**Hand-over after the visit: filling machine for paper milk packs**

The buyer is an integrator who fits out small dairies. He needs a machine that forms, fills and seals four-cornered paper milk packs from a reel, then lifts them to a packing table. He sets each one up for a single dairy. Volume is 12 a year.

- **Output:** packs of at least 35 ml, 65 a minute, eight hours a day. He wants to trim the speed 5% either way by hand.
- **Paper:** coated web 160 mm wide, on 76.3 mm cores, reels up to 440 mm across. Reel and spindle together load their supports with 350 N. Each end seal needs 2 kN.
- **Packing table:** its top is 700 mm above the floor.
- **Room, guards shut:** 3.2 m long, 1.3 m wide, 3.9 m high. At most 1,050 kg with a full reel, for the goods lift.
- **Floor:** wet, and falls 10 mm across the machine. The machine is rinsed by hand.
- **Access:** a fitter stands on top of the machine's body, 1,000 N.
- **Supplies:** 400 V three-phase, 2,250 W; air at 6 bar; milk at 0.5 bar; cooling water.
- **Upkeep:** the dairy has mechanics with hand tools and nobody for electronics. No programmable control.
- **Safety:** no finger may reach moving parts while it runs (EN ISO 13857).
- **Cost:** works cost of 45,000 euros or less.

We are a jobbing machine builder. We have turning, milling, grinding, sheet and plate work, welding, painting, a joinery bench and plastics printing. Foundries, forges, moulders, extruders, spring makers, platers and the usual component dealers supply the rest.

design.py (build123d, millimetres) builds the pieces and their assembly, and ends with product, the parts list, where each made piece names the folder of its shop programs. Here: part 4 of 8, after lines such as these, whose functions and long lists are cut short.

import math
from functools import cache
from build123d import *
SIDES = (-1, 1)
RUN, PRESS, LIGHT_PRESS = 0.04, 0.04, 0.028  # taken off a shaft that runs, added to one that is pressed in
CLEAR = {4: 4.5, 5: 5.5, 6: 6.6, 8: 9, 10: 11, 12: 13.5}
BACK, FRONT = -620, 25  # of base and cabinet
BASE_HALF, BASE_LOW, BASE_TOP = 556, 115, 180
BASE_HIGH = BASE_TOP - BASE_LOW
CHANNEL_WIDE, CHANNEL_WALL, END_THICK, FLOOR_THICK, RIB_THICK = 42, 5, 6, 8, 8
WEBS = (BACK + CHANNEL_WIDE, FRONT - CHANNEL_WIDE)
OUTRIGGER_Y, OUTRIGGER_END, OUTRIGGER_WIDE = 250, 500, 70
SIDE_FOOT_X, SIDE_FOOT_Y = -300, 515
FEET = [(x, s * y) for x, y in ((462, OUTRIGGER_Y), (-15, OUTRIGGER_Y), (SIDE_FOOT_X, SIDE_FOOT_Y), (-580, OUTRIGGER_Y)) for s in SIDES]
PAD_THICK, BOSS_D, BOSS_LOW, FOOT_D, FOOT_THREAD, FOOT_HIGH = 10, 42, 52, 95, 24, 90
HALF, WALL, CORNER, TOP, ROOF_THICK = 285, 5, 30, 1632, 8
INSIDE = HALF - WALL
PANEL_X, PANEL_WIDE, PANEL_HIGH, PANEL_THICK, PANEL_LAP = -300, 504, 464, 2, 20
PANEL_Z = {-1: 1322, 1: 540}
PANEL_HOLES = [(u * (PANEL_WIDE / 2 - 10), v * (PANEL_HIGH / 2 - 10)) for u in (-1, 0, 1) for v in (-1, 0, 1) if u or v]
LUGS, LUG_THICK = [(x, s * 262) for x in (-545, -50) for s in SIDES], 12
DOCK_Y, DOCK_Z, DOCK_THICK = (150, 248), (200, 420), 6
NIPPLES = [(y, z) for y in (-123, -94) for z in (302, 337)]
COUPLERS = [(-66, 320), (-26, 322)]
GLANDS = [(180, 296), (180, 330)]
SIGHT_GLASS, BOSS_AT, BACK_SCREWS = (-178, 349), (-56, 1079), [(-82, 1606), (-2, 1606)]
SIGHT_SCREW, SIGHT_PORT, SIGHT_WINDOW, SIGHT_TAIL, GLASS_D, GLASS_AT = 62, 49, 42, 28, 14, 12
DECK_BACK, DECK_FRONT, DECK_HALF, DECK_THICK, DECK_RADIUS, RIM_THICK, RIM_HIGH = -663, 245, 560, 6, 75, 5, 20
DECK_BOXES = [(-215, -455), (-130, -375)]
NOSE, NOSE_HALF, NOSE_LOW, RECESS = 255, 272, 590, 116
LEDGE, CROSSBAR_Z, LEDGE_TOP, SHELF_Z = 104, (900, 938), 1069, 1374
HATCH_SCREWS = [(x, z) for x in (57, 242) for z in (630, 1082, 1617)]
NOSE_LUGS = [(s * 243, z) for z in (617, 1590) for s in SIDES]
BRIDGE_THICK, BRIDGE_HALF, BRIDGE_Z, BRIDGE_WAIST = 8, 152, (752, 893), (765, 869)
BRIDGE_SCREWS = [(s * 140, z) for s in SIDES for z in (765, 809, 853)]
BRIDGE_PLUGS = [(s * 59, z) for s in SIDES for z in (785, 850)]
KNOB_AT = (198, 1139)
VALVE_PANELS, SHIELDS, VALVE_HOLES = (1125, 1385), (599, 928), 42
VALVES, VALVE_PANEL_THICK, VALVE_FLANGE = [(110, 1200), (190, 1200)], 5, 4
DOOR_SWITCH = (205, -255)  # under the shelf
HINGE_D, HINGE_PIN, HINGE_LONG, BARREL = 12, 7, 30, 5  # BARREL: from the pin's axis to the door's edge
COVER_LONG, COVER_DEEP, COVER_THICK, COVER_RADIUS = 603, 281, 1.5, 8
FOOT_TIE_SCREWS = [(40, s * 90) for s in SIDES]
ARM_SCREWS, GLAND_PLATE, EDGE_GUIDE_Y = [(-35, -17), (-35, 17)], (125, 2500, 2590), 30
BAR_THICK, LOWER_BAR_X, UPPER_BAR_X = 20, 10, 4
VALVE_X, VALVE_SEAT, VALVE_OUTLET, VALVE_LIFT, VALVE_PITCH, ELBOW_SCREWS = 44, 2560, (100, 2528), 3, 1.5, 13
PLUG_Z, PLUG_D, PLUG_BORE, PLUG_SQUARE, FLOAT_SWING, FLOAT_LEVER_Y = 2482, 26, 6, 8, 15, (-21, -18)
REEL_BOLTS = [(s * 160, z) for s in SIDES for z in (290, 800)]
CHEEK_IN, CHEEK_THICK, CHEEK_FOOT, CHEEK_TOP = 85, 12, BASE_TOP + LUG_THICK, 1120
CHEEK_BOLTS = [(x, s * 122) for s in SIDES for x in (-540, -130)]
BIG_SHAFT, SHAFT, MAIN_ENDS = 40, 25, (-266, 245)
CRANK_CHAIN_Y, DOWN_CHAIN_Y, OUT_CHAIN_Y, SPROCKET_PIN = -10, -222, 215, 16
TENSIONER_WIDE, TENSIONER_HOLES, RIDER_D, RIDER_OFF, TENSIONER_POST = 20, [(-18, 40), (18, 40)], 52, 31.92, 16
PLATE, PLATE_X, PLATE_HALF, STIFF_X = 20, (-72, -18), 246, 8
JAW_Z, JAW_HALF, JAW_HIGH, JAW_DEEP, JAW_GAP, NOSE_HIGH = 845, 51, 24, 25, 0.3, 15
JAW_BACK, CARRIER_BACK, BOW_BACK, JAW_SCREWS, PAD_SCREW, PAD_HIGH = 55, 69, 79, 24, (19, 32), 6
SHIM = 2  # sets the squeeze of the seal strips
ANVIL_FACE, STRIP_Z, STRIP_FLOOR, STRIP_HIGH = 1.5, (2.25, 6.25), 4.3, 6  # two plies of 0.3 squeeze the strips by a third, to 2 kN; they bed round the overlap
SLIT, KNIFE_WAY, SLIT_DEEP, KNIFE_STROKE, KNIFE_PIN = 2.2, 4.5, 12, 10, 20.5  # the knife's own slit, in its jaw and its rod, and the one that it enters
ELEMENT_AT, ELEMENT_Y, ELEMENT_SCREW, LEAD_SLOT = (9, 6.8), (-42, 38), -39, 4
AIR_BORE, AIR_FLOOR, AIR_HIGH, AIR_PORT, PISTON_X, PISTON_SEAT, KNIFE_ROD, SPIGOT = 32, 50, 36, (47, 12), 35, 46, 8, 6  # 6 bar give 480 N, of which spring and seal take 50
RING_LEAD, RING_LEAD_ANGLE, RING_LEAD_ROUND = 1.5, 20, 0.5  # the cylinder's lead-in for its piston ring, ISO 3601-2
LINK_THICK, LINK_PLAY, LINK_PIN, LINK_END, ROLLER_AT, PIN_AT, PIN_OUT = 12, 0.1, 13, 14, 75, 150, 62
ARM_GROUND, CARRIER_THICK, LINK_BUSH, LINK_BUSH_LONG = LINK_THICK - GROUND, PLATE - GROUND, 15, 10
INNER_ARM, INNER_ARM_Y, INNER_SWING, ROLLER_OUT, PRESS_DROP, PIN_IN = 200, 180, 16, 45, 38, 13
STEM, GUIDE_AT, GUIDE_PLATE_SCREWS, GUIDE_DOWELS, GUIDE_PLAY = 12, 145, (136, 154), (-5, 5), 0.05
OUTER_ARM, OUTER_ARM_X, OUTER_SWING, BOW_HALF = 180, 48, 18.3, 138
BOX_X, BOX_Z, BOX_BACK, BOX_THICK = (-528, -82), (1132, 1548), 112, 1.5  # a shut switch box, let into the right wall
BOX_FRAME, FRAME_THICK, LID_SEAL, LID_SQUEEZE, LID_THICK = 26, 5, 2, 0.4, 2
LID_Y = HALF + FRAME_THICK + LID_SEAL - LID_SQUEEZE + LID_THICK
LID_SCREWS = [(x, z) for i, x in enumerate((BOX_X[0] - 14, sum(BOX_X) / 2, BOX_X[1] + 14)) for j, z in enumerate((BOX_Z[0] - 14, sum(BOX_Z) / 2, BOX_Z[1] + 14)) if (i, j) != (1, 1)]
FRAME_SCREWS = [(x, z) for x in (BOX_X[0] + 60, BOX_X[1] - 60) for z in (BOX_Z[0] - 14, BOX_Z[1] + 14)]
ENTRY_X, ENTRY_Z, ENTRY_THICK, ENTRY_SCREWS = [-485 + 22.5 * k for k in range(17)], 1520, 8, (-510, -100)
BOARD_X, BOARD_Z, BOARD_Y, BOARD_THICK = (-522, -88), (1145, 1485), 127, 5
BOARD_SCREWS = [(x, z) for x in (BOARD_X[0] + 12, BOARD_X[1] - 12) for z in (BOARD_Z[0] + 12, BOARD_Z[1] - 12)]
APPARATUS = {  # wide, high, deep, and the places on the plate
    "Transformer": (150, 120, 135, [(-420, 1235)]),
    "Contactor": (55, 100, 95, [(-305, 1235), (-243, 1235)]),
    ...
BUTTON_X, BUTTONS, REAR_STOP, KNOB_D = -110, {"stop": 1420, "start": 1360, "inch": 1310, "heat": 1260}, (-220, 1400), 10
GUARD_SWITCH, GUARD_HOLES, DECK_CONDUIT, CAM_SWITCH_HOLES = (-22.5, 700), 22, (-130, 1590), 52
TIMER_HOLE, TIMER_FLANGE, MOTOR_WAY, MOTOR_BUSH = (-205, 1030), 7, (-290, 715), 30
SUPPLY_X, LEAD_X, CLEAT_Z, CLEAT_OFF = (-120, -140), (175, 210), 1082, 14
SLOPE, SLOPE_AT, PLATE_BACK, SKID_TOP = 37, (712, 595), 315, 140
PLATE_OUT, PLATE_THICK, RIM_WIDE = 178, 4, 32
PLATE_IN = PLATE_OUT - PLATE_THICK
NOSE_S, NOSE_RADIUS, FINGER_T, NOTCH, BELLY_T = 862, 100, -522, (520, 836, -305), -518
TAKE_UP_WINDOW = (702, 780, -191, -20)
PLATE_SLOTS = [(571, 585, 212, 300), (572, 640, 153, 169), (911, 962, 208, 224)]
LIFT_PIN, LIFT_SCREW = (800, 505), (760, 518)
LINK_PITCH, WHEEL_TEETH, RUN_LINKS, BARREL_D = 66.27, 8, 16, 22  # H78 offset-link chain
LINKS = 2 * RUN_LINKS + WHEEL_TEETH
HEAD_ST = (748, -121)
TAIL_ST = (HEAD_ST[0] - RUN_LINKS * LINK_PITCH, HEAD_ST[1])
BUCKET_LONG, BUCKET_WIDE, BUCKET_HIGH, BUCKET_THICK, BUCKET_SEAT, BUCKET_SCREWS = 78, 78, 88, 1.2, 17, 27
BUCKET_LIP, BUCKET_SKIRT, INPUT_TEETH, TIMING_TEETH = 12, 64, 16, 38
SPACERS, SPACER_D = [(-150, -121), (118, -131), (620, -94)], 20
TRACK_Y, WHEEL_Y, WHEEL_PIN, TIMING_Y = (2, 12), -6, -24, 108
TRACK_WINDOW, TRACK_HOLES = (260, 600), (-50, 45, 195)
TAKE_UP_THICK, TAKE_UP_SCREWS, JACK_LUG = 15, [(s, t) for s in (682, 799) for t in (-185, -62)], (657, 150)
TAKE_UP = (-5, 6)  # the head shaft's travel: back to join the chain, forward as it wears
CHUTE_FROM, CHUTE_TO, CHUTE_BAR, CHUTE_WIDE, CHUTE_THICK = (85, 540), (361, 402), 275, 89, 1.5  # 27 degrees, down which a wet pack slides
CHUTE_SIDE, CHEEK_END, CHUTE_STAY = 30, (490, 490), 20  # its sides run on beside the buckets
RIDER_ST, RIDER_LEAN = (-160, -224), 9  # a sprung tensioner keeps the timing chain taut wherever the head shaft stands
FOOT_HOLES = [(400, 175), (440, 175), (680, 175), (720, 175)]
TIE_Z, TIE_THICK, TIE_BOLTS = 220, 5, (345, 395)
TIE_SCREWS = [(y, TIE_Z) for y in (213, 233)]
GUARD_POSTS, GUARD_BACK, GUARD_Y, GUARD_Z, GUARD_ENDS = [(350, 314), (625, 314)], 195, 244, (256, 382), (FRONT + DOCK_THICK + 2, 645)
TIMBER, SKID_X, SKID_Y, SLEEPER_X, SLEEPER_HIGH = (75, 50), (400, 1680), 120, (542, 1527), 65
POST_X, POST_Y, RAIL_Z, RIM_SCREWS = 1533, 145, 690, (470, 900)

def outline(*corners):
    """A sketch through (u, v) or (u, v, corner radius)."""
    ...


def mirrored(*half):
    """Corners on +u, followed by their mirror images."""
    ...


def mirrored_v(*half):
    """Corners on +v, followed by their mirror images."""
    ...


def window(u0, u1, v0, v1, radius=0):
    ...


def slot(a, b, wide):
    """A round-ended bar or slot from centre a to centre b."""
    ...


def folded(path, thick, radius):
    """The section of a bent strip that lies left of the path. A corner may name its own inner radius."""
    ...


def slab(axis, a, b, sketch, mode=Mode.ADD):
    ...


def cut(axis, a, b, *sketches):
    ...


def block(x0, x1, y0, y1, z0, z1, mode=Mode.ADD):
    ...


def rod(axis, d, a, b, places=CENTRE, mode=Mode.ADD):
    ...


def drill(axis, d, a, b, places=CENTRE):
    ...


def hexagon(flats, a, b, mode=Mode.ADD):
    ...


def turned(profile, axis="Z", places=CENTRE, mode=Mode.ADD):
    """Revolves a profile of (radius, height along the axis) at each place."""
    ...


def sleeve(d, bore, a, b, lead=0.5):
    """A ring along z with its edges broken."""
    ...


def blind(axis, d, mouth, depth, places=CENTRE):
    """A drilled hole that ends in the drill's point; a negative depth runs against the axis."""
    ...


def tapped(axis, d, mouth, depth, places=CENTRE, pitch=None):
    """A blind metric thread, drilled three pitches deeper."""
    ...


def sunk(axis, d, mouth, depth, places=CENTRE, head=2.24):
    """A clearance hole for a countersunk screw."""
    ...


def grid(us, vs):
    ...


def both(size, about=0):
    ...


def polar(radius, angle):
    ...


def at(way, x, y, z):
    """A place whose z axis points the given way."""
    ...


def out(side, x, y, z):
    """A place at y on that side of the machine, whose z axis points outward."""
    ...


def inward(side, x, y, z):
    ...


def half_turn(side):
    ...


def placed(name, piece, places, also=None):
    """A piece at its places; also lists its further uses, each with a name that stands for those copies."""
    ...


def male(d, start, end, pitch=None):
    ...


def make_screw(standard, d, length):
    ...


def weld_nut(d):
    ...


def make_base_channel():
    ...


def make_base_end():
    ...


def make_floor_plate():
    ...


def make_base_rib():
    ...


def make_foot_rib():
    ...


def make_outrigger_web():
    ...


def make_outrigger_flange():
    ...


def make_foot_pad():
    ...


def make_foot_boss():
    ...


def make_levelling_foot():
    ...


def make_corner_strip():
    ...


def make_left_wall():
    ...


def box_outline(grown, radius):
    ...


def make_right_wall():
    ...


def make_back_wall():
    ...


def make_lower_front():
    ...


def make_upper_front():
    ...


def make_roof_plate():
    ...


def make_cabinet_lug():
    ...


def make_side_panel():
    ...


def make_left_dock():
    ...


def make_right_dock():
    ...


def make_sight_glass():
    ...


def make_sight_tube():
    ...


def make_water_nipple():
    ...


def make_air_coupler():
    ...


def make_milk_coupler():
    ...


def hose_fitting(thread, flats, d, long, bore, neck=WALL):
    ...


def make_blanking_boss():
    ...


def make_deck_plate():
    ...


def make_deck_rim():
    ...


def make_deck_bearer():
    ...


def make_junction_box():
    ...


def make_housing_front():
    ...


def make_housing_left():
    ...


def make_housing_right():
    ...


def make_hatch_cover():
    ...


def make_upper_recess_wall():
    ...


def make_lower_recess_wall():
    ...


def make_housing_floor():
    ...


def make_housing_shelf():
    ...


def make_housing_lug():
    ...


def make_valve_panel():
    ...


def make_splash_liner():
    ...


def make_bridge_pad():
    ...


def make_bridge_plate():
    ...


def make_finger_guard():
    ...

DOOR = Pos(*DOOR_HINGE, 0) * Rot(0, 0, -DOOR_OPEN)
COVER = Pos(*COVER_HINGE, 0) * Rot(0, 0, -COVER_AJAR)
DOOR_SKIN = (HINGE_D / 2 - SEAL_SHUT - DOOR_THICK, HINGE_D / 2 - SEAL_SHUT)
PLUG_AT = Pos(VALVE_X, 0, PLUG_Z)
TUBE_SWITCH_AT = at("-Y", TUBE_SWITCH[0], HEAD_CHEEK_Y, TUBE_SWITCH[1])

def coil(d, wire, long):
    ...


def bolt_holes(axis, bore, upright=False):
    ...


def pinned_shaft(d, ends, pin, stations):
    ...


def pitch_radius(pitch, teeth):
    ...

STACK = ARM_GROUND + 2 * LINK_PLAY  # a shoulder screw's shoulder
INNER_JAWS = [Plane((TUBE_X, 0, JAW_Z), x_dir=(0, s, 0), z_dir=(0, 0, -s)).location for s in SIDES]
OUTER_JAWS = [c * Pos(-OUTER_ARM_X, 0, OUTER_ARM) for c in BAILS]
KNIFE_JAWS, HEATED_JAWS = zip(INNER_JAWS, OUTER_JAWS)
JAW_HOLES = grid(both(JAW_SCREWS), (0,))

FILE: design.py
def make_jaw_carrier():
    half, near, far, knee, end = STEM / 2, STACK / 2, STACK / 2 + 16, INNER_ARM_Y - 25, INNER_ARM_Y + LINK_END
    with BuildPart() as p:  # its stem is cranked round the press arm
        slab("Z", *both(CARRIER_THICK / 2), outline((JAW_BACK, 33), (CARRIER_BACK, 33), (CARRIER_BACK, half, 5), (knee - 24, half, 10), (knee - 12, far, 8), (end, far, 3), (end, near),
                                            (knee, near, 3), (knee, -half, 3), (CARRIER_BACK, -half, 5), (CARRIER_BACK, -33), (JAW_BACK, -33)))
        sunk("X", 5, CARRIER_BACK, JAW_BACK - CARRIER_BACK, JAW_HOLES)
        drill("Y", 10, near, far, [(INNER_ARM_Y, 0)])
    return p.part


def make_jaw_bow():
    near, far = both(11, OUTER_ARM_X)
    with BuildPart() as p:  # its ends turn in, behind the open inner jaws
        slab("Z", *both(PLATE / 2), outline(*mirrored_v((JAW_BACK, 84, 10), (near, 102, 10), (near, BOW_HALF), (far, BOW_HALF), (far, 110, 10), (BOW_BACK, 90, 10))))
        sunk("X", 5, BOW_BACK, JAW_BACK - BOW_BACK, JAW_HOLES)
    return p.part


def make_bail_arm():
    skin = both(ARM_GROUND / 2)
    with BuildPart() as p:
        slab("Y", *skin, outline(*mirrored((LINK_END, -LINK_END, 12), (18, ROLLER_AT, 60), (11, OUTER_ARM + 12, 3))))
        drill("Y", LINK_BUSH, *skin)
        drill("Y", 12, *skin, [(0, ROLLER_AT)])
        drill("Y", 6, *skin, [(0, PIN_AT)])
    return p.part

PAD_HOLES = grid(PAD_SCREW[:1], both(PAD_SCREW[1]))


def jaw_body(face, slit):
    """A sealing jaw with two lands, and the knife's slit between them."""
    nose, half = NOSE_HIGH / 2, JAW_HIGH / 2
    slab("Y", *both(JAW_HALF), outline(*mirrored_v((face, nose), (face + half - nose, half), (JAW_DEEP, half))))
    cut("Y", *both(JAW_HALF), window(0, SLIT_DEEP, *both(slit / 2)))
    tapped("X", 5, JAW_DEEP, -8, JAW_HOLES)
    for side in SIDES:
        tapped("Z", 4, side * half, -side * 7, PAD_HOLES)


ROD_FLOOR = KNIFE_PIN - 4 - KNIFE_STROKE - 0.5


def make_knife_jaw():
    with BuildPart() as p:  # only its rubber strips meet the heated jaw, so it stays cool
        jaw_body(ANVIL_FACE, SLIT)
        cut("Y", *both(JAW_HALF), *[window(0, STRIP_FLOOR, *sorted(s * z for z in STRIP_Z)) for s in SIDES])
        blind("X", KNIFE_ROD + 0.1, JAW_DEEP, ROD_FLOOR - JAW_DEEP)
        drill("Z", 4.5, *both(JAW_HIGH / 2), [(KNIFE_PIN, 0)])
    return p.part


def make_seal_strip():
    with BuildPart() as p:
        block(STRIP_FLOOR - STRIP_HIGH, STRIP_FLOOR, *both(JAW_HALF), *STRIP_Z)
    return p.part

ELEMENTS = grid(ELEMENT_AT[:1], both(ELEMENT_AT[1]))


def make_heated_jaw():
    with BuildPart() as p:
        jaw_body(JAW_GAP, KNIFE_WAY)
        drill("Y", 6.5, *both(JAW_HALF), ELEMENTS)
        drill("X", 4, ELEMENT_AT[0], JAW_DEEP, [(ELEMENT_SCREW, z) for _, z in ELEMENTS])
        cut("Y", ELEMENT_Y[1] + 1, JAW_HALF, *[window(x, JAW_DEEP, *both(LEAD_SLOT / 2, z)) for x, z in ELEMENTS])  # each lead sweeps out by the back, clear of the other pair
    return p.part


def jaw_block(high):
    block(JAW_DEEP, JAW_BACK - SHIM, -33, 33, *both(high / 2))
    drill("X", CLEAR[5], JAW_DEEP, JAW_BACK, JAW_HOLES)


def make_heat_block():
    with BuildPart() as p:
        jaw_block(25)
        drill("Z", 18, -13, 13, grid(((JAW_DEEP + JAW_BACK - SHIM) / 2,), both(10)))  # little is left to conduct heat
    return p.part


def make_seal_shim():
    with BuildPart() as p:  # slides in beside a slackened jaw screw; the two packs also set the jaw parallel
        block(-SHIM, 0, -9, 9, *both(PLATE / 2))
        cut("X", -SHIM, 0, slot((0, 0), (-12, 0), CLEAR[5]))
    return p.part


AIR_MOUTH = AIR_BORE + 2 * RING_LEAD * math.tan(math.radians(RING_LEAD_ANGLE))


def make_knife_cylinder():
    r, mouth, rim = AIR_BORE / 2, AIR_MOUTH / 2, AIR_HIGH / 2
    with BuildPart() as p:  # single-acting; its open end breathes between the jaw and its pads
        jaw_block(AIR_HIGH)
        turned([(0, 0), (rim, 0), (rim, JAW_DEEP), (mouth, JAW_DEEP, RING_LEAD_ROUND), (r, JAW_DEEP + RING_LEAD, RING_LEAD_ROUND), (r, AIR_FLOOR), (0, AIR_FLOOR)], "X", mode=Mode.SUBTRACT)
        drill("Z", 5, 0, AIR_HIGH / 2, [AIR_PORT])
    return p.part

O_RING, RING_GROOVE, RETURN_SPRING = (27, 2.5), (37.5, 41), (22, 1.5, PISTON_SEAT - JAW_DEEP)
GROOVE_D = 27.5  # an air cylinder's light squeeze of a tenth, against which the spring brings the knife home

def make_knife_piston():
    r, seat, pocket, (near, far), back = (AIR_BORE - 0.1) / 2, GROOVE_D / 2, RETURN_SPRING[0] / 2 + 0.5, RING_GROOVE, AIR_FLOOR - 1
    with BuildPart() as p:  # relieved behind its ring, where the air comes in
        turned([(pocket, PISTON_X), (r, PISTON_X), (r, near), (seat, near), (seat, far), (r, far), (r, far + 2.5), (r - 2, far + 2.5), (r - 2, back), (6, back), (6, AIR_FLOOR),
                (SPIGOT / 2, AIR_FLOOR), (SPIGOT / 2, PISTON_SEAT), (pocket, PISTON_SEAT)], "X")
    return p.part


def make_piston_ring():
    with BuildPart() as p:
        Torus(sum(O_RING) / 2, O_RING[1] / 2)
    return p.part


def make_return_spring():
    return coil(*RETURN_SPRING)


def make_knife_rod():
    r, q, nose = KNIFE_ROD / 2, (SPIGOT + LIGHT_PRESS) / 2, KNIFE_PIN - 4
    with BuildPart() as p:
        turned([(0, nose), (r, nose), (r, PISTON_SEAT), (q, PISTON_SEAT), (q, AIR_FLOOR - 0.7), (q - 0.5, AIR_FLOOR - 0.2), (0, AIR_FLOOR - 0.2)], "X")
        block(0, KNIFE_PIN + 4, -5, 5, *both(SLIT / 2), Mode.SUBTRACT)
        drill("Z", 3, -r, r, [(KNIFE_PIN, 0)])
    return p.part


def make_air_elbow():
    with BuildPart() as p:
        rod("Z", 5, -4, 0)
        hexagon(8, 0, 3)
        rod("Z", 8, 3, 12)
        rod("Y", 10, -3, 16, [(0, 8)])
    return p.part

ELBOWS = [c * Pos(*AIR_PORT, AIR_HIGH / 2) * Rot(0, 0, angle) for c, angle in zip(KNIFE_JAWS, (-90, -30))]
RETURN_SPRINGS = [(c * at("+X", JAW_DEEP, 0, 0), RETURN_SPRING[2]) for c in KNIFE_JAWS]

KNIFE_EDGE, KNIFE_HALF, KNIFE_BEVEL, KNIFE_RAKE = ANVIL_FACE + 1, JAW_HALF - 2, 30, 5


def on_edge(y):
    return KNIFE_EDGE + y * math.tan(math.radians(KNIFE_RAKE))


def make_knife():
    back, bevel = SLIT_DEEP - 0.5, 2 / math.tan(math.radians(KNIFE_BEVEL)) / math.cos(math.radians(KNIFE_RAKE))
    with BuildPart() as p:  # its point pierces, and the raked edges then cut 16 mm of the seal at a time
        slab("Z", -1, 1, outline((KNIFE_EDGE, 0), *mirrored_v((on_edge(KNIFE_HALF), KNIFE_HALF), (back, KNIFE_HALF), (back, 3.9), (KNIFE_PIN + 4, 3.9))))
        for side in SIDES:
            extrude(Plane.XZ * outline((KNIFE_EDGE, -1), (KNIFE_EDGE + bevel, 1), (KNIFE_EDGE, 1)), JAW_HALF, dir=polar(1, side * (90 - KNIFE_RAKE)), mode=Mode.SUBTRACT)
        drill("Z", 3, -1, 1, [(KNIFE_PIN, 0)])
    return p.part

PAD_SECTION = [(6.3, 0), (JAW_DEEP, 0), (JAW_DEEP, PAD_HIGH), (5.3 + PAD_HIGH, PAD_HIGH), (6.3, 1)]
PADS = [c * Rot(a, 0, 0) * Pos(0, 0, JAW_HIGH / 2) for c in INNER_JAWS + OUTER_JAWS for a in (0, 180)]


def make_forming_pad():
    with BuildPart() as p:  # keeps the jaw's heat off the pack's wall, and nothing sticks to it
        slab("Y", *both(JAW_HALF), outline(*PAD_SECTION))
        sunk("Z", 4, PAD_HIGH, -PAD_HIGH, PAD_HOLES)
    return p.part


# ---- Electrics and air


def apparatus_holes(name):
    _, high, _, places = APPARATUS[name]
    return [(x, z) for x, mid in places for z in both(high / 2 + 8, mid)]


def make_box_shell():
    (left, right), back = BOX_X, (BOX_BACK, BOX_BACK + BOX_THICK)
    with BuildPart() as p:
        slab("Z", *BOX_Z, folded([(left, HALF), (left, BOX_BACK), (right, BOX_BACK), (right, HALF)], BOX_THICK, 2))
        cut("Y", *back, window(ENTRY_X[0] - 10, ENTRY_X[-1] + 10, *both(10, ENTRY_Z), 4))
        drill("Y", CLEAR[4], *back, grid(ENTRY_SCREWS, (ENTRY_Z,)))
    return p.part


def make_box_end():
    left, right, back = BOX_X[0] + BOX_THICK, BOX_X[1] - BOX_THICK, BOX_BACK + BOX_THICK
    with BuildPart() as p:
        slab("Z", 0, BOX_THICK, outline((left, HALF), (left, back, 2), (right, back, 2), (right, HALF)))
    return p.part


def make_box_frame():
    skin = (HALF, HALF + FRAME_THICK)
    with BuildPart() as p:
        slab("Y", *skin, box_outline(BOX_FRAME, 8))
        cut("Y", *skin, box_outline(-BOX_THICK, 3))
        drill("Y", 5, *skin, LID_SCREWS)
        sunk("Y", 4, skin[1], -FRAME_THICK, FRAME_SCREWS)
    return p.part


def make_lid_seal():
    skin = (HALF + FRAME_THICK, HALF + FRAME_THICK + LID_SEAL)
    with BuildPart() as p:
        slab("Y", *skin, box_outline(BOX_FRAME, 8))
        cut("Y", *skin, box_outline(0, 3))
        drill("Y", CLEAR[5], *skin, LID_SCREWS)
    return p.part


def make_box_lid():
    skin = (LID_Y - LID_THICK, LID_Y)
    with BuildPart() as p:
        slab("Y", *skin, box_outline(BOX_FRAME, 8))
        drill("Y", CLEAR[5], *skin, LID_SCREWS)
        drill("Y", 22.5, *skin, grid((BUTTON_X,), BUTTONS.values()))
        drill("Y", KNOB_D + 1, *skin, APPARATUS["Thermostat"][3])
    return p.part


def make_entry_plate():
    skin = (BOX_BACK - ENTRY_THICK, BOX_BACK)
    with BuildPart() as p:
        slab("Y", *skin, window(ENTRY_SCREWS[0] - 10, ENTRY_SCREWS[1] + 10, *both(18, ENTRY_Z), 8))
        drill("Y", 11, *skin, grid(ENTRY_X, (ENTRY_Z,)))
        drill("Y", 4, *skin, grid(ENTRY_SCREWS, (ENTRY_Z,)))
    return p.part


def make_apparatus_plate():
    with BuildPart() as p:
        slab("Y", 0, BOARD_THICK, window(*BOARD_X, *BOARD_Z, 4))
        drill("Y", CLEAR[6], 0, BOARD_THICK, BOARD_SCREWS)
        drill("Y", 5, 0, BOARD_THICK, [hole for name in APPARATUS for hole in apparatus_holes(name)])
    return p.part


def make_plate_pillar():
    with BuildPart() as p:
        rod("Y", 14, BOX_BACK + BOX_THICK, BOARD_Y - BOARD_THICK)
        drill("Y", 6, BOX_BACK + BOX_THICK, BOARD_Y - BOARD_THICK)
    return p.part


def apparatus(wide, high, deep, *_):
    """A panel unit on a foot with two screw holes, with a ledge of terminals at each end."""
    with BuildPart() as p:
        block(*both(wide / 2), *both(high / 2 + 15), 0, 3)
        block(*both(wide / 2), *both(high / 2), 0, 0.7 * deep)
        slab("Z", 0, deep, window(*both(wide / 2), *both(high / 2 - 14), 3))
        drill("Z", 7, 0.7 * deep - 4, deep, grid([wide * (k - 1) / 3.4 for k in range(3)], both(high / 2 - 7)))
        drill("Z", CLEAR[5], 0, 3, grid((0,), both(high / 2 + 8)))
    return p.part


def make_thermostat():
    deep, lid = APPARATUS["Thermostat"][2], LID_Y - BOARD_Y
    with BuildPart() as p:  # its spindle's bush seals against the shut lid, and it is set from outside
        add(apparatus(*APPARATUS["Thermostat"]))
        rod("Z", 2 * KNOB_D, deep, lid - LID_THICK)
        rod("Z", KNOB_D, deep, lid + 16)
        block(-0.75, 0.75, 0, KNOB_D, lid + 15, lid + 16, Mode.SUBTRACT)
    return p.part


def on_plate(name):
    return [at("+Y", x, BOARD_Y, z) for x, z in APPARATUS[name][3]]


def make_main_switch():
    with BuildPart() as p:
        turned([(0, -45), (10, -45), (10, -14), (11, -14), (11, 0), (18, 0), (18, 8), (14, 10), (14, 22), (0, 22)])
        slab("Z", 22, 34, window(-17, 17, -6, 6, 5))
    return p.part


def make_switch_cover():
    with BuildPart() as p:  # is the isolator's ring nut, and shuts in its terminals
        turned([(11, 0), (25, 0), (25, 60), (0, 60), (0, 58), (23, 58), (23, 8), (11, 8)])
        drill("Z", 10.5, 58, 60, [polar(12, 120 * k) for k in range(3)])
    return p.part


def panel_switch(*head):
    turned([(0, -45), (10, -45), (10, -12), (11, -12), (11, 0), (15, 0), (15, 12), *head])


def make_stop_button():
    with BuildPart() as p:
        panel_switch((9, 12), (9, 20), (20, 20), (20, 30, 7), (0, 32))
    return p.part


def make_push_button():
    with BuildPart() as p:
        panel_switch((12, 12), (12, 10), (0, 10))
    return p.part


def make_ring_nut():
    with BuildPart() as p:
        sleeve(29, 22, 0, 5)
    return p.part

ON_LID = {name: at("+Y", BUTTON_X, LID_Y, z) for name, z in BUTTONS.items()}
ON_BACK = at("-X", BACK, *REAR_STOP)
BUTTON_THREAD = male(22, (0, 0, 0), (0, 0, -12), 1.5)


def make_guard_switch():
    with BuildPart() as p:  # its coil, 14 across, lies under the middle of the face
        block(-9, 9, *both(GUARD_HOLES + 7), 0, 4)
        block(-9, 9, *both(GUARD_HOLES - 7), 0, 16)
        drill("Z", CLEAR[4], 0, 4, grid((0,), both(GUARD_HOLES)))
    return p.part

GUARD_SWITCHES = [out(-1, GUARD_SWITCH[0], HALF, GUARD_SWITCH[1]), Plane((*DOOR_SWITCH, SHELF_Z), x_dir=(0, 1, 0), z_dir=(0, 0, -1)).location]


@cache
def cleat(d):
    with BuildPart() as p:
        slab("Y", -6, 6, outline(*mirrored((8, 0), (8, CLEAT_OFF + d / 2 + 3, 5))))
        drill("Y", d + 0.2, -6, 6, [(0, CLEAT_OFF)])
    return p.part


def make_earth_stud():
    with BuildPart() as p:
        rod("Z", 20, 0, 3)
        hexagon(10, 3, 8)
        rod("Z", 6, 0, 12)
    return p.part

EARTH_STUDS = [inward(1, -50, INSIDE, 1480), out(-1, -568, HALF, 600), COVER * at("+X", BARREL + COVER_THICK, -70, 720), inward(-1, 50, NOSE_HALF - WALL, 1170), DOOR * at("+Y", 45, DOOR_SKIN[1], 1270),
               at("-X", FRONT - WALL, 130, 250), at("-X", NOSE - WALL, KNOB_AT[0], KNOB_AT[1] - 55)]

TIMER = "rotary cam switch with Oldham coupling for 2 offset, 4 tracks, 24 V 2 A"


def make_timer_case():
    with BuildPart() as p:
        slab("Z", 0, TIMER_FLANGE, window(*both(CAM_SWITCH_HOLES + 12), -38, 38, 8))
        slab("Z", 0, 112, window(-40, 40, -38, 38, 10))
        slab("Z", 112, 150, window(-34, 34, -20, 36, 10))
        drill("Z", 20.1, 0, 60)
        drill("Z", CLEAR[5], 0, TIMER_FLANGE, grid(both(CAM_SWITCH_HOLES), (0,)))
    return p.part


def make_timer_shaft():
    end = MAIN_ENDS[1]
    with BuildPart() as p:
        turned([(BIG_SHAFT / 2, end - 28), (28, end - 28), (28, end + 14), (10, end + 14), (10, HALF + 59.5), (0, HALF + 59.5), (0, end + 2), (BIG_SHAFT / 2, end + 2)], "Y")
        drill("Z", 6, 0, 28, [(0, end - 14)])
    return p.part


def make_knife_valve():
    with BuildPart() as p:
        block(-16, 16, *both(VALVE_HOLES + 7), 0, VALVE_FLANGE)
        block(-16, 16, -34, 34, 0, 36)
        rod("Z", 34, 36, 84, [(0, 12)])
        rod("X", 12, -26, 26, [(-20, 18), (0, 18)])
        drill("Z", CLEAR[4], 0, VALVE_FLANGE, grid((0,), both(VALVE_HOLES)))
    return p.part

MANIFOLD_Z, OUTLETS = 725, (-21, -7, 7, 21)


def make_manifold_stand():
    with BuildPart() as p:
        slab("Y", 0, 4, outline(*mirrored((36, NOSE_LOW + WALL), (36, MANIFOLD_Z + 55, 8))))
        cut("Y", 0, 4, window(-20, 20, 625, 660, 6))
        drill("Y", 4, 0, 4, grid((0,), both(34, MANIFOLD_Z)))
    return p.part


def make_grease_manifold():
    with BuildPart() as p:  # one stroke of the gun at its nipple feeds all eight rod bushes
        block(-16, 16, -44, 44, 0, 16)
        rod("X", 11, -28, 28, grid(OUTLETS, (8,)))
        drill("Z", CLEAR[4], 0, 16, grid((0,), both(34)))
        drill("Z", 6, 10, 16)
    return p.part


# ---- Conveyor

INCLINE = Pos(SLOPE_AT[0], 0, SLOPE_AT[1]) * Rot(0, -SLOPE, 0)


def slope(s, t, *radius):
    """(x, z) of a point given along and square to the slope."""
    point = (INCLINE * Pos(s, 0, t)).position
    return point.X, point.Z, *radius


def sloped(sketch):
    return Pos(SLOPE_AT) * Rot(0, 0, SLOPE) * sketch

HEAD, TAIL = slope(*HEAD_ST), slope(*TAIL_ST)
BELLY = (slope(0, BELLY_T)[0] - (slope(0, BELLY_T)[1] - SKID_TOP) / math.tan(math.radians(SLOPE)), SKID_TOP)
CHUTE_FALL = math.degrees(math.atan2(CHUTE_FROM[1] - CHUTE_TO[1], CHUTE_TO[0] - CHUTE_FROM[0]))
CHUTE = Pos(CHUTE_FROM[0], 0, CHUTE_FROM[1]) * Rot(0, CHUTE_FALL, 0)
CHUTE_BAR_AT = CHUTE * Pos(CHUTE_BAR, 0, -SPACER_D / 2)
CHUTE_STAY_AT = (CHUTE_BAR_AT * Pos(CHUTE_STAY, 0, 0)).position
BARS = [slope(*c) for c in SPACERS] + [(CHUTE_BAR_AT.position.X, CHUTE_BAR_AT.position.Z)]


def conveyor_plate():
    skin, (step, corner, notch), bent = both(PLATE_THICK / 2), NOTCH, 2 * PLATE_THICK + 1
    slab("Y", *skin, outline((PLATE_BACK, SKID_TOP), (*BELLY, bent), slope(step, BELLY_T, bent), slope(step, notch, bent - PLATE_THICK), slope(corner, notch), slope(NOSE_S - 9, FINGER_T), slope(NOSE_S, FINGER_T),
                             slope(NOSE_S, 0, NOSE_RADIUS), (*SLOPE_AT, bent - PLATE_THICK), (PLATE_BACK, SLOPE_AT[1])))
    cut("Y", *skin, sloped(window(*TAKE_UP_WINDOW, 3)), *[window(*c, 5) for c in PLATE_SLOTS])
    cut("Y", *skin, *[sloped(slot((s + TAKE_UP[0], t), (s + TAKE_UP[1], t), CLEAR[6])) for s, t in TAKE_UP_SCREWS])
    drill("Y", CLEAR[6], *skin, BARS)
    return skin


RIDER = INCLINE * Pos(RIDER_ST[0], TIMING_Y, RIDER_ST[1]) * Rot(0, RIDER_LEAN, 0) * Rot(-90, 0, 180) * Pos(0, -RIDER_OFF, 0)
RIDER_POSTS = [RIDER * Pos(c) for c in TENSIONER_HOLES]


def make_near_plate():
    with BuildPart() as p:
        skin = conveyor_plate()
        drill("Y", CLEAR[8], *skin, [LIFT_SCREW])
        drill("Y", CLEAR[6], *skin, FOOT_HOLES)
    return p.part


def make_far_plate():
    with BuildPart() as p:
        skin = conveyor_plate()
        drill("Y", SHAFT + 5, *skin, [TAIL])
        drill("Y", TENSIONER_POST + 0.2, *skin, [(c.position.X, c.position.Z) for c in RIDER_POSTS])
        drill("Y", CLEAR[6], *skin, [*grid(TIE_BOLTS, (TIE_Z,)), (CHUTE_STAY_AT.X, CHUTE_STAY_AT.Z)])
    return p.part

RIMS = [Pos(0, y, 0) for y in both(PLATE_IN - RIM_WIDE / 2)]


def make_top_rim():
    with BuildPart() as p:
        slab("Y", *both(RIM_WIDE / 2), folded([slope(NOSE_S, FINGER_T), slope(NOSE_S, 0, NOSE_RADIUS - PLATE_THICK), SLOPE_AT, (PLATE_BACK, SLOPE_AT[1])], PLATE_THICK, PLATE_THICK + 1))
    return p.part


def make_bottom_rim():
    step, corner, notch = NOTCH
    with BuildPart() as p:
        slab("Y", *both(RIM_WIDE / 2), folded([(PLATE_BACK, SKID_TOP), BELLY, slope(step, BELLY_T), slope(step, notch), slope(corner, notch)], PLATE_THICK, PLATE_THICK + 1))
        sunk("Z", 5, SKID_TOP + PLATE_THICK, -PLATE_THICK, grid(RIM_SCREWS, (0,)), head=2)
    return p.part


def make_lifting_pin():
    with BuildPart() as p:
        turned([(0, 0), (13, 0), (13, 12), (9, 12), (9, 52), (12, 52), (12, 63), (10, 65), (0, 65)])
    return p.part


def spacer_ends():
    for side in SIDES:
        tapped("Y", 6, side * PLATE_IN, -side * 15)


def make_spacer_bar():
    with BuildPart() as p:
        rod("Y", SPACER_D, *both(PLATE_IN))
        spacer_ends()
    return p.part


def make_chute_bar():
    with BuildPart() as p:  # a second screw in the far plate keeps it from swivelling
        block(-SPACER_D / 2, CHUTE_STAY + SPACER_D / 2, *both(PLATE_IN), *both(SPACER_D / 2))
        spacer_ends()
        tapped("Y", 6, PLATE_IN, -15, [(CHUTE_STAY, 0)])
    return p.part


def make_inlet_chute():
    def along(x, z):
        return tuple((Vector(x, z) - Vector(CHUTE_FROM)).rotate(Axis.Z, CHUTE_FALL))[:2]
    half, long, (x, z), bend = CHUTE_WIDE / 2, math.dist(CHUTE_FROM, CHUTE_TO), CHEEK_END, CHUTE_THICK + 2
    tip, rise = along(x, z), math.tan(math.radians(CHUTE_FALL))
    with BuildPart() as p:
        slab("X", 0, 2 * long, folded([(-half, long), (-half, 0), (half, 0), (half, long)], CHUTE_THICK, 2))
        slab("Y", *both(half), outline((0, 0), (long, 0), (long, bend + 2), (*along(x, CHUTE_TO[1] - 40), 10), (*tip, 15), (tip[0] - (tip[1] - CHUTE_SIDE) / rise, CHUTE_SIDE, 30), (0, CHUTE_SIDE, 8)), Mode.INTERSECT)
    return p.part

WHEEL_R = pitch_radius(LINK_PITCH, WHEEL_TEETH)


def make_chain_track():
    (tail, t), head, r = TAIL_ST, HEAD_ST[0], WHEEL_R - BARREL_D / 2 - 0.01
    with BuildPart() as p:  # the links' barrels run round its edge; it ends behind the head wheel, so that the take-up can slacken the chain
        slab("Y", *TRACK_Y, slot(TAIL_ST, (head + TAKE_UP[0], t), 2 * r))
        cut("Y", *TRACK_Y, window(*TRACK_WINDOW, *both(r - 14, t), 12))
        drill("Y", 64, *TRACK_Y, grid(TRACK_HOLES, (t,)))
        cut("Y", *TRACK_Y, slot((head - 6, t), (head + 6, t), SHAFT + 8))
        drill("Y", SHAFT + 8, *TRACK_Y, [TAIL_ST])
        drill("Y", SPACER_D + 0.3, *TRACK_Y, SPACERS)
    return p.part


def make_take_up_plate():
    skin, (s, t) = both(TAKE_UP_THICK / 2), HEAD_ST
    with BuildPart() as p:
        slab("Y", *skin, outline((s - 76, t - 80, 6), (s + 68, t - 80, 6), (s + 68, t + 108, 45), (s - 76, t + 108, 6)))
        drill("Y", 50, *skin, [HEAD_ST])
        drill("Y", 10, *skin, bolt_holes(HEAD_ST, 25, True))
        drill("Y", 6, *skin, TAKE_UP_SCREWS)
    return p.part
TAKE_UP_WASHERS = [INCLINE * out(s, u, PLATE_OUT, v) for s in SIDES for u, v in TAKE_UP_SCREWS]


def make_take_up_lug():
    with BuildPart() as p:
        block(0, 10, *both(PLATE_IN - JACK_LUG[1]), -12.5, 12.5)
        drill("X", 8, 0, 10)
    return p.part


def make_bearing_pad():
    with BuildPart() as p:
        slab("Z", -TAKE_UP_THICK, 0, window(-68, 68, -37, 37, 12))
        drill("Z", SHAFT + 5, -TAKE_UP_THICK, 0)
        drill("Z", 10, -TAKE_UP_THICK, 0, bolt_holes((0, 0), 25))
    return p.part

TAIL_BEARINGS = [inward(s, TAIL[0], PLATE_IN - TAKE_UP_THICK, TAIL[1]) for s in SIDES]
HEAD_BEARINGS = [INCLINE * inward(s, HEAD_ST[0], PLATE_IN - TAKE_UP_THICK, HEAD_ST[1]) * Rot(0, 0, -90) for s in SIDES]

CONVEYOR_PINS = (WHEEL_PIN, TIMING_Y - SPROCKET_PIN)
AXLES = [INCLINE * Pos(s, 0, t) for s, t in (TAIL_ST, HEAD_ST)]


def make_tail_shaft():
    return pinned_shaft(SHAFT, (2 - PLATE_IN, OUT_CHAIN_Y + 8), 6, (*CONVEYOR_PINS, OUT_CHAIN_Y - SPROCKET_PIN))


def make_head_shaft():
    return pinned_shaft(SHAFT, both(PLATE_OUT), 6, CONVEYOR_PINS)


LINK_CHAIN = "conveyor chain set H78: 40 links, every second with a K attachment, and two 8-tooth wheels"


def make_chain_wheel():
    gaps = [90 + 360 * k / WHEEL_TEETH for k in range(WHEEL_TEETH)]
    with BuildPart() as p:
        rod("Y", 2 * WHEEL_R + 8, *both(5, WHEEL_Y))
        drill("Y", BARREL_D + 3, *both(5, WHEEL_Y), [polar(WHEEL_R + 1, a) for a in gaps])
        cut("Y", *both(5, WHEEL_Y), *[Rot(0, 0, a) * outline(*mirrored_v((WHEEL_R - 4, 11), (WHEEL_R + 6, 17))) for a in gaps])
        rod("Y", 50, WHEEL_PIN - 12, WHEEL_Y)
        drill("Y", SHAFT, WHEEL_PIN - 12, 0)
        drill("Z", 6, -25, 25, [(0, WHEEL_PIN)])
    return p.part


def make_shear_pin():
    with BuildPart() as p:  # necked at the shaft's surface, to break at 75 N m when the conveyor jams
        r = 3 + LIGHT_PRESS / 2
        turned(mirrored_v((0, 25), (r - 0.5, 25), (r, 24.5), (r, 13.5), (2, 13.5), (2, 11.5), (r, 11.5)))
    return p.part


def chain_pin(k):
    """(s, t) of the k-th pin, counted on from where the return run meets the tail wheel."""
    half, k = LINKS // 2, k % LINKS
    (s, t), way, k = (TAIL_ST, 1, k) if k < half else (HEAD_ST, -1, k - half)
    wrapped = min(k, WHEEL_TEETH // 2)
    u, v = polar(WHEEL_R, -90 - 360 * wrapped / WHEEL_TEETH)
    return s + way * (u + (k - wrapped) * LINK_PITCH), t + way * v


def on_chain(k):
    (s, t), (u, v) = chain_pin(k), chain_pin(k + 1)
    return INCLINE * Pos(s, 0, t) * Rot(0, -math.degrees(math.atan2(v - t, u - s)), 0)

BUCKET_HOLES = grid((LINK_PITCH / 2,), both(BUCKET_SCREWS))
CARRYING = [on_chain(k) for k in range(1, LINKS, 2)]


def offset_link():
    """The barrel is at the leading end; the trailing pin passes through the barrel of the link behind."""
    with BuildPart() as side:
        slab("Z", -13, 13, outline((-13, 19.5), (20, 19.5), (44, 14), (LINK_PITCH + 13, 14), (LINK_PITCH + 13, 19), (46, 19), (22, 24.5), (-13, 24.5)))
        slab("Y", 0, 30, slot((0, 0), (LINK_PITCH, 0), 25), Mode.INTERSECT)
    add([side.part, Rot(180, 0, 0) * side.part])
    rod("Y", BARREL_D, -15, 15, [(LINK_PITCH, 0)])
    drill("Y", 13, -20, 20, [(LINK_PITCH, 0)])
    rod("Y", 11, -27, 27)


def make_plain_link():
    with BuildPart() as p:
        offset_link()
    return p.part


def make_bucket_link():
    with BuildPart() as p:
        offset_link()
        block(*both(16, LINK_PITCH / 2), -35, 35, 12, BUCKET_SEAT)
        drill("Z", 5, 12, BUCKET_SEAT, BUCKET_HOLES)
    return p.part


def make_bucket():
    half = BUCKET_LONG / 2
    with BuildPart() as p:  # floor, back and front, between two cheeks
        slab("Y", *both(BUCKET_WIDE / 2 - BUCKET_THICK), folded([(-half, BUCKET_HIGH), (-half, 0), (half, 0), (half, BUCKET_HIGH - BUCKET_LIP)], BUCKET_THICK, 1.5))
        drill("Z", CLEAR[5], 0, BUCKET_THICK, grid((0,), both(BUCKET_SCREWS)))
        drill("Z", 8, 0, BUCKET_THICK, [(12 - half, 0)])  # drain
    return p.part


def make_bucket_cheek():
    half, skin = BUCKET_LONG / 2, both(BUCKET_THICK / 2)
    with BuildPart() as p:  # its pointed skirt straddles the chain and its track
        slab("Y", *skin, outline((-14, -BUCKET_SKIRT, 8), (14, -BUCKET_SKIRT, 8), (half + 10, 0, 20), (half, BUCKET_HIGH - BUCKET_LIP), (half - BUCKET_LIP, BUCKET_HIGH, 5), (-half, BUCKET_HIGH), (-half - 10, 0, 20)))
        cut("Y", *skin, slot(*grid(both(12), (-BUCKET_SEAT,)), 14))
    return p.part


BUCKETS = [c * Pos(LINK_PITCH / 2, 0, BUCKET_SEAT) for c in CARRYING]


def make_tie_bar():
    x = FRONT + DOCK_THICK
    with BuildPart() as p:  # its slots set the drive chain's slack
        slab("Z", -20, 20, folded([(x, DOCK_Y[1] - 2), (x, PLATE_OUT), (TIE_BOLTS[1] + 25, PLATE_OUT)], TIE_THICK, 6))
        drill("X", CLEAR[6], x, x + TIE_THICK, [(y, 0) for y, _ in TIE_SCREWS])
        cut("Y", PLATE_OUT, PLATE_OUT + TIE_THICK, *[slot((u - 2, 0), (u + 10, 0), CLEAR[6]) for u in TIE_BOLTS])
    return p.part


def make_guard_post():
    with BuildPart() as p:
        rod("Y", 12, PLATE_OUT, GUARD_Y)
        tapped("Y", 6, GUARD_Y, -14)
    return p.part


def make_guard_back():
    skin = (GUARD_BACK - PANEL_THICK, GUARD_BACK)
    with BuildPart() as p:
        block(*GUARD_ENDS, *skin, *GUARD_Z)
        drill("Y", 56, *skin, [TAIL])
        drill("Y", 12.3, *skin, GUARD_POSTS)
    return p.part


def make_guard_end():
    (low, high), end = GUARD_Z, GUARD_ENDS[1]
    with BuildPart() as p:
        slab("X", end - COVER_THICK, end, outline((GUARD_BACK, low + COVER_THICK), (GUARD_Y, low + COVER_THICK, 2), (GUARD_Y, high - COVER_THICK, 2), (GUARD_BACK, high - COVER_THICK)))
    return p.part


def make_chain_guard():
    (low, high), face = GUARD_Z, GUARD_Y + COVER_THICK
    with BuildPart() as p:
        slab("X", *GUARD_ENDS, folded([(GUARD_BACK, low), (face, low), (face, high), (GUARD_BACK, high)], COVER_THICK, 2))
        drill("Y", CLEAR[6], GUARD_Y, face, GUARD_POSTS)
    return p.part


# ---- Trestle

DEEP, THIN = TIMBER
SKID_MID, POST_MID, RAIL_MID = SKID_Y + THIN / 2, POST_X + DEEP / 2, (POST_X + DEEP - THIN / 2, RAIL_Z + DEEP / 2)
LAP_SCREWS = [(POST_MID + 16 * s, SLEEPER_HIGH + DEEP / 2 + 14 * s) for s in SIDES]
RAIL_SCREWS = [(RAIL_MID[0] - 2, z) for z in both(17, RAIL_MID[1])]


def skid(side):
    with BuildPart() as p:
        block(*SKID_X, *both(THIN / 2), SLEEPER_HIGH, SKID_TOP)
        sunk("Z", 6, SKID_TOP, -DEEP, grid(SLEEPER_X, (0,)), head=2)
        blind("Z", 3.5, SKID_TOP, -38, grid(RIM_SCREWS, (side * (PLATE_IN - RIM_WIDE / 2 - SKID_MID),)))
        blind("Y", 4, side * THIN / 2, -side * 38, LAP_SCREWS)
    return p.part


def make_near_skid():
    return skid(-1)


def make_far_skid():
    return skid(1)

def make_sleeper():
    with BuildPart() as p:
        block(*both(DEEP / 2), *both(SKID_Y + THIN + 20), 0, SLEEPER_HIGH)
        blind("Z", 4, SLEEPER_HIGH, -48, grid((0,), both(SKID_MID)))
    return p.part


def post(side):
    ridge, face = slope(NOTCH[1] - 4, NOTCH[2]), side * THIN / 2
    with BuildPart() as p:  # its sloping head bears under the plate's rim, and its foot is halved onto the skid
        slab("Y", *both(THIN / 2), outline((POST_X, SLEEPER_HIGH), (POST_X + DEEP, SLEEPER_HIGH), (POST_X + DEEP, ridge[1] - 56), ridge, (POST_X, ridge[1] - (ridge[0] - POST_X) * math.tan(math.radians(SLOPE)))))
        cut("Y", -face, 0, window(POST_X, POST_X + DEEP, SLEEPER_HIGH, SKID_TOP))
        sunk("Y", 6, face, -side * THIN, LAP_SCREWS + RAIL_SCREWS, head=2)
    return p.part


def make_near_post():
    return post(-1)


def make_far_post():
    return post(1)


def make_top_rail():
    with BuildPart() as p:
        block(*both(THIN / 2, RAIL_MID[0]), *both(POST_Y), RAIL_Z, RAIL_Z + DEEP)
        for side in SIDES:
            blind("Y", 4, side * POST_Y, -side * 52, RAIL_SCREWS)
    return p.part


if __name__ == "__main__":
    assembly = Compound(children=[
        # Base
        *placed("Base channel", make_base_channel(), [Pos(x, 0, BASE_LOW + BASE_HIGH / 2) * half_turn(s) for x, s in zip(WEBS, SIDES)]),  # Base channel
        *placed("Base end", make_base_end(), [Pos(0, s * (BASE_HALF - END_THICK / 2), 0) for s in SIDES]),  # Base end
        *placed("Floor plate", make_floor_plate(), [Pos(0, 0, BASE_TOP)]),  # Floor plate
        *placed("Base rib", make_base_rib(), [Pos(0, s * OUTRIGGER_Y, 0) for s in SIDES]),  # Base rib
        *placed("Foot rib", make_foot_rib(), [Pos(SIDE_FOOT_X, 0, 0) * half_turn(s) for s in SIDES]),  # Foot rib
        *placed("Outrigger web", make_outrigger_web(), [Pos(0, s * OUTRIGGER_Y, 0) for s in SIDES]),  # Outrigger web
        *placed("Outrigger flange", make_outrigger_flange(), [Pos(0, y, z) for z in (BASE_LOW, BASE_TOP - CHANNEL_WALL) for y in both(OUTRIGGER_Y)]),  # Outrigger flange
        *placed("Foot pad", make_foot_pad(), [Pos(x, y, BASE_LOW) for x, y in FEET]),  # Foot pad
        *placed("Foot boss", make_foot_boss(), [Pos(x, y, 0) for x, y in FEET]),  # Foot boss
        *placed("Levelling foot", make_levelling_foot(), [Pos(x, y, 0) for x, y in FEET]),  # Levelling foot
        # Cabinet
        *placed("Corner strip", make_corner_strip(), [Pos(x, y, 0) * Rot(0, 0, 90 * k) for k, (x, y) in enumerate(((FRONT, HALF), (BACK, HALF), (BACK, -HALF), (FRONT, -HALF)))]),  # Corner strip
        *placed("Left wall", make_left_wall(), [Pos(0, WALL / 2 - HALF, 0)]),  # Left wall
        *placed("Right wall", make_right_wall(), [Pos(0, HALF - WALL / 2, 0)]),  # Right wall
        *placed("Back wall", make_back_wall(), [Pos(BACK, 0, 0)]),  # Back wall
        *placed("Reel nut", weld_nut(10), [at("+X", BACK + WALL, y, z) for y, z in REEL_BOLTS]),  # Reel nut
        *placed("Lower front", make_lower_front(), [Pos(FRONT, 0, 0)]),  # Lower front
        *placed("Upper front", make_upper_front(), [Pos(FRONT, 0, 0)]),  # Upper front
        *placed("Roof plate", make_roof_plate(), [Pos(0, 0, TOP)]),  # Roof plate
        *placed("Cabinet lug", make_cabinet_lug(), [Pos(x, y, BASE_TOP) * half_turn(y) for x, y in LUGS]),  # Cabinet lug
        *placed("Cabinet screw", make_screw("ISO4762", 8, 20), [Pos(x, y, BASE_TOP + LUG_THICK) for x, y in LUGS]),  # Cabinet screw
        *placed("Side panel", make_side_panel(), [out(s, PANEL_X, HALF, PANEL_Z[s]) for s in SIDES]),  # Side panel
        *placed("Panel screw", make_screw("ISO7045", 5, 8), [out(s, PANEL_X + u, HALF + PANEL_THICK, PANEL_Z[s] + v) for s in SIDES for u, v in PANEL_HOLES], {"Lid screw": [at("+Y", x, LID_Y, z) for x, z in LID_SCREWS], "Float lever screw": [PLUG_AT * at("-Y", 0, FLOAT_LEVER_Y[0], 0)], "Hatch screw": [out(1, x, NOSE_HALF + PANEL_THICK, z) for x, z in HATCH_SCREWS], "Apparatus screw": [at("+Y", x, BOARD_Y + 3, z) for name in APPARATUS for x, z in apparatus_holes(name)]}),  # Panel screw
        *placed("Left dock", make_left_dock(), [Pos(FRONT, 0, 0)]),  # Left dock
        *placed("Right dock", make_right_dock(), [Pos(FRONT, 0, 0)]),  # Right dock
        *placed("Sight glass", make_sight_glass(), [at("+X", FRONT + DOCK_THICK, *SIGHT_GLASS)]),  # Sight glass
        *placed("Sight tube", make_sight_tube(), [at("+X", FRONT + DOCK_THICK, *SIGHT_GLASS)]),  # Sight tube
        *placed("Sight glass screw", make_screw("ISO7045", 4, 8), [at("+X", FRONT + DOCK_THICK + 4, SIGHT_GLASS[0], z) for z in both(SIGHT_SCREW, SIGHT_GLASS[1])], {"Guard switch screw": [c * Pos(0, v, 4) for c in GUARD_SWITCHES for v in both(GUARD_HOLES)], "Entry screw": [at("+Y", x, BOX_BACK + BOX_THICK, ENTRY_Z) for x in ENTRY_SCREWS], "Tube switch screw": [TUBE_SWITCH_AT * Pos(0, v, 4) for v in both(GUARD_HOLES)], "Knife valve screw": [out(-1, x, RECESS + WALL + VALVE_PANEL_THICK + VALVE_FLANGE, z + v) for x, z in VALVES for v in both(VALVE_HOLES)]}),  # Sight glass screw
        *placed("Water nipple", make_water_nipple(), [at("+X", FRONT, y, z) for y, z in NIPPLES]),  # Water nipple
        *placed("Air coupler", make_air_coupler(), [at("+X", FRONT, *COUPLERS[0])]),  # Air coupler
        *placed("Milk coupler", make_milk_coupler(), [at("+X", FRONT, *COUPLERS[1])]),  # Milk coupler
        *placed("Cable gland", hose_fitting(16, 21, 19, 20, 11, 12), [at("+X", FRONT + DOCK_THICK, y, z) for y, z in GLANDS], {"Mast gland": [at("+X", UPPER_BAR_X + BAR_THICK + 6, GLAND_PLATE[0], GLAND_PLATE[1] + 17)], "Wall gland": [out(s, x, HALF, z) for s, (x, z) in zip(SIDES, (DECK_CONDUIT, TIMER_HOLE))]}),  # Cable gland
        *placed("Blanking boss", make_blanking_boss(), [at("+X", FRONT, *BOSS_AT)]),  # Blanking boss
        *placed("Boss screw", make_screw("ISO4017", 8, 20), [at("+X", FRONT + 8, *BOSS_AT)], {"Foot tie screw": [at("-Z", x, y, TOP) for x, y in FOOT_TIE_SCREWS], "Cheek bolt": [Pos(x, y, CHEEK_FOOT) for x, y in CHEEK_BOLTS]}),  # Boss screw
        *placed("Boss nut", weld_nut(8), [at("-X", FRONT - WALL, *BOSS_AT)], {"Stud nut": [inward(-1, LIFT_SCREW[0], PLATE_IN, LIFT_SCREW[1])]}),  # Boss nut
        *placed("Back screw", make_screw("ISO4017", 5, 6), [at("+X", FRONT, y, z) for y, z in BACK_SCREWS]),  # Back screw
        # Deck
        *placed("Deck plate", make_deck_plate(), [Pos(0, 0, TOP)]),  # Deck plate
        *placed("Deck rim", make_deck_rim(), [Pos(0, 0, TOP + RIM_HIGH / 2 - 2) * Rot(a, 0, 0) for a in (180, 0)]),  # Deck rim
        *placed("Deck bearer", make_deck_bearer(), [Pos(x, 0, TOP) * half_turn(s) for x in (-570, -20) for s in SIDES]),  # Deck bearer
        *placed("Junction box", make_junction_box(), [at("-Z", x, y, TOP) for x, y in DECK_BOXES]),  # Junction box
        *placed("Junction screw", make_screw("ISO7045", 4, 10), [at("-Z", x + u, y, TOP - 4) for x, y in DECK_BOXES for u in both(46)], {"Elbow screw": [at("+X", VALVE_OUTLET[0] + 4, y, VALVE_OUTLET[1]) for y in both(ELBOW_SCREWS)]}),  # Junction screw
        # Front housing
        *placed("Housing front", make_housing_front(), [Pos(NOSE, 0, 0)]),  # Housing front
        *placed("Housing left", make_housing_left(), [Pos(0, WALL / 2 - NOSE_HALF, 0)]),  # Housing left
        *placed("Housing right", make_housing_right(), [Pos(0, NOSE_HALF - WALL / 2, 0)]),  # Housing right
        *placed("Hatch cover", make_hatch_cover(), [Pos(0, NOSE_HALF, 0)]),  # Hatch cover
        *placed("Upper recess wall", make_upper_recess_wall(), [Pos(0, y, 0) for y in both(RECESS + WALL / 2)]),  # Upper recess wall
        *placed("Lower recess wall", make_lower_recess_wall(), [Pos(0, y, 0) for y in both(RECESS + WALL / 2)]),  # Lower recess wall
        *placed("Housing floor", make_housing_floor(), [Pos(0, y, NOSE_LOW) for y in both((NOSE_HALF + RECESS) / 2)]),  # Housing floor
        *placed("Housing shelf", make_housing_shelf(), [Pos(0, y, SHELF_Z) for y in both((NOSE_HALF + RECESS) / 2)]),  # Housing shelf
        *placed("Housing lug", make_housing_lug(), [Pos(FRONT, y, z) * Rot(180 * (y < 0), 0, 0) for y, z in NOSE_LUGS]),  # Housing lug
        *placed("Housing screw", make_screw("ISO4762", 8, 16), [at("-X", FRONT - WALL, y, z) for y, z in NOSE_LUGS]),  # Housing screw
        *placed("Valve panel", make_valve_panel(), [Pos(0, 0, z) for z in VALVE_PANELS]),  # Valve panel
        *placed("Splash liner", make_splash_liner(), [Pos(0, -RECESS - WALL, z) for z in SHIELDS]),  # Splash liner
        *placed("Bridge pad", make_bridge_pad(), [Pos(NOSE, y, 0) for y in both(BRIDGE_SCREWS[-1][0])]),  # Bridge pad
        *placed("Bridge plate", make_bridge_plate(), [Pos(NOSE + PAD_THICK, 0, 0)]),  # Bridge plate
        *placed("Bridge screw", make_screw("ISO4017", 8, 16), [at("+X", NOSE + PAD_THICK + BRIDGE_THICK, y, z) for y, z in BRIDGE_SCREWS]),  # Bridge screw
        *placed("Bridge plug", make_screw("ISO4017", 8, 8), [at("+X", NOSE + PAD_THICK + BRIDGE_THICK, y, z) for y, z in BRIDGE_PLUGS]),  # Bridge plug
        *placed("Finger guard", make_finger_guard(), [Pos(NOSE + PAD_THICK, 0, 0)]),  # Finger guard
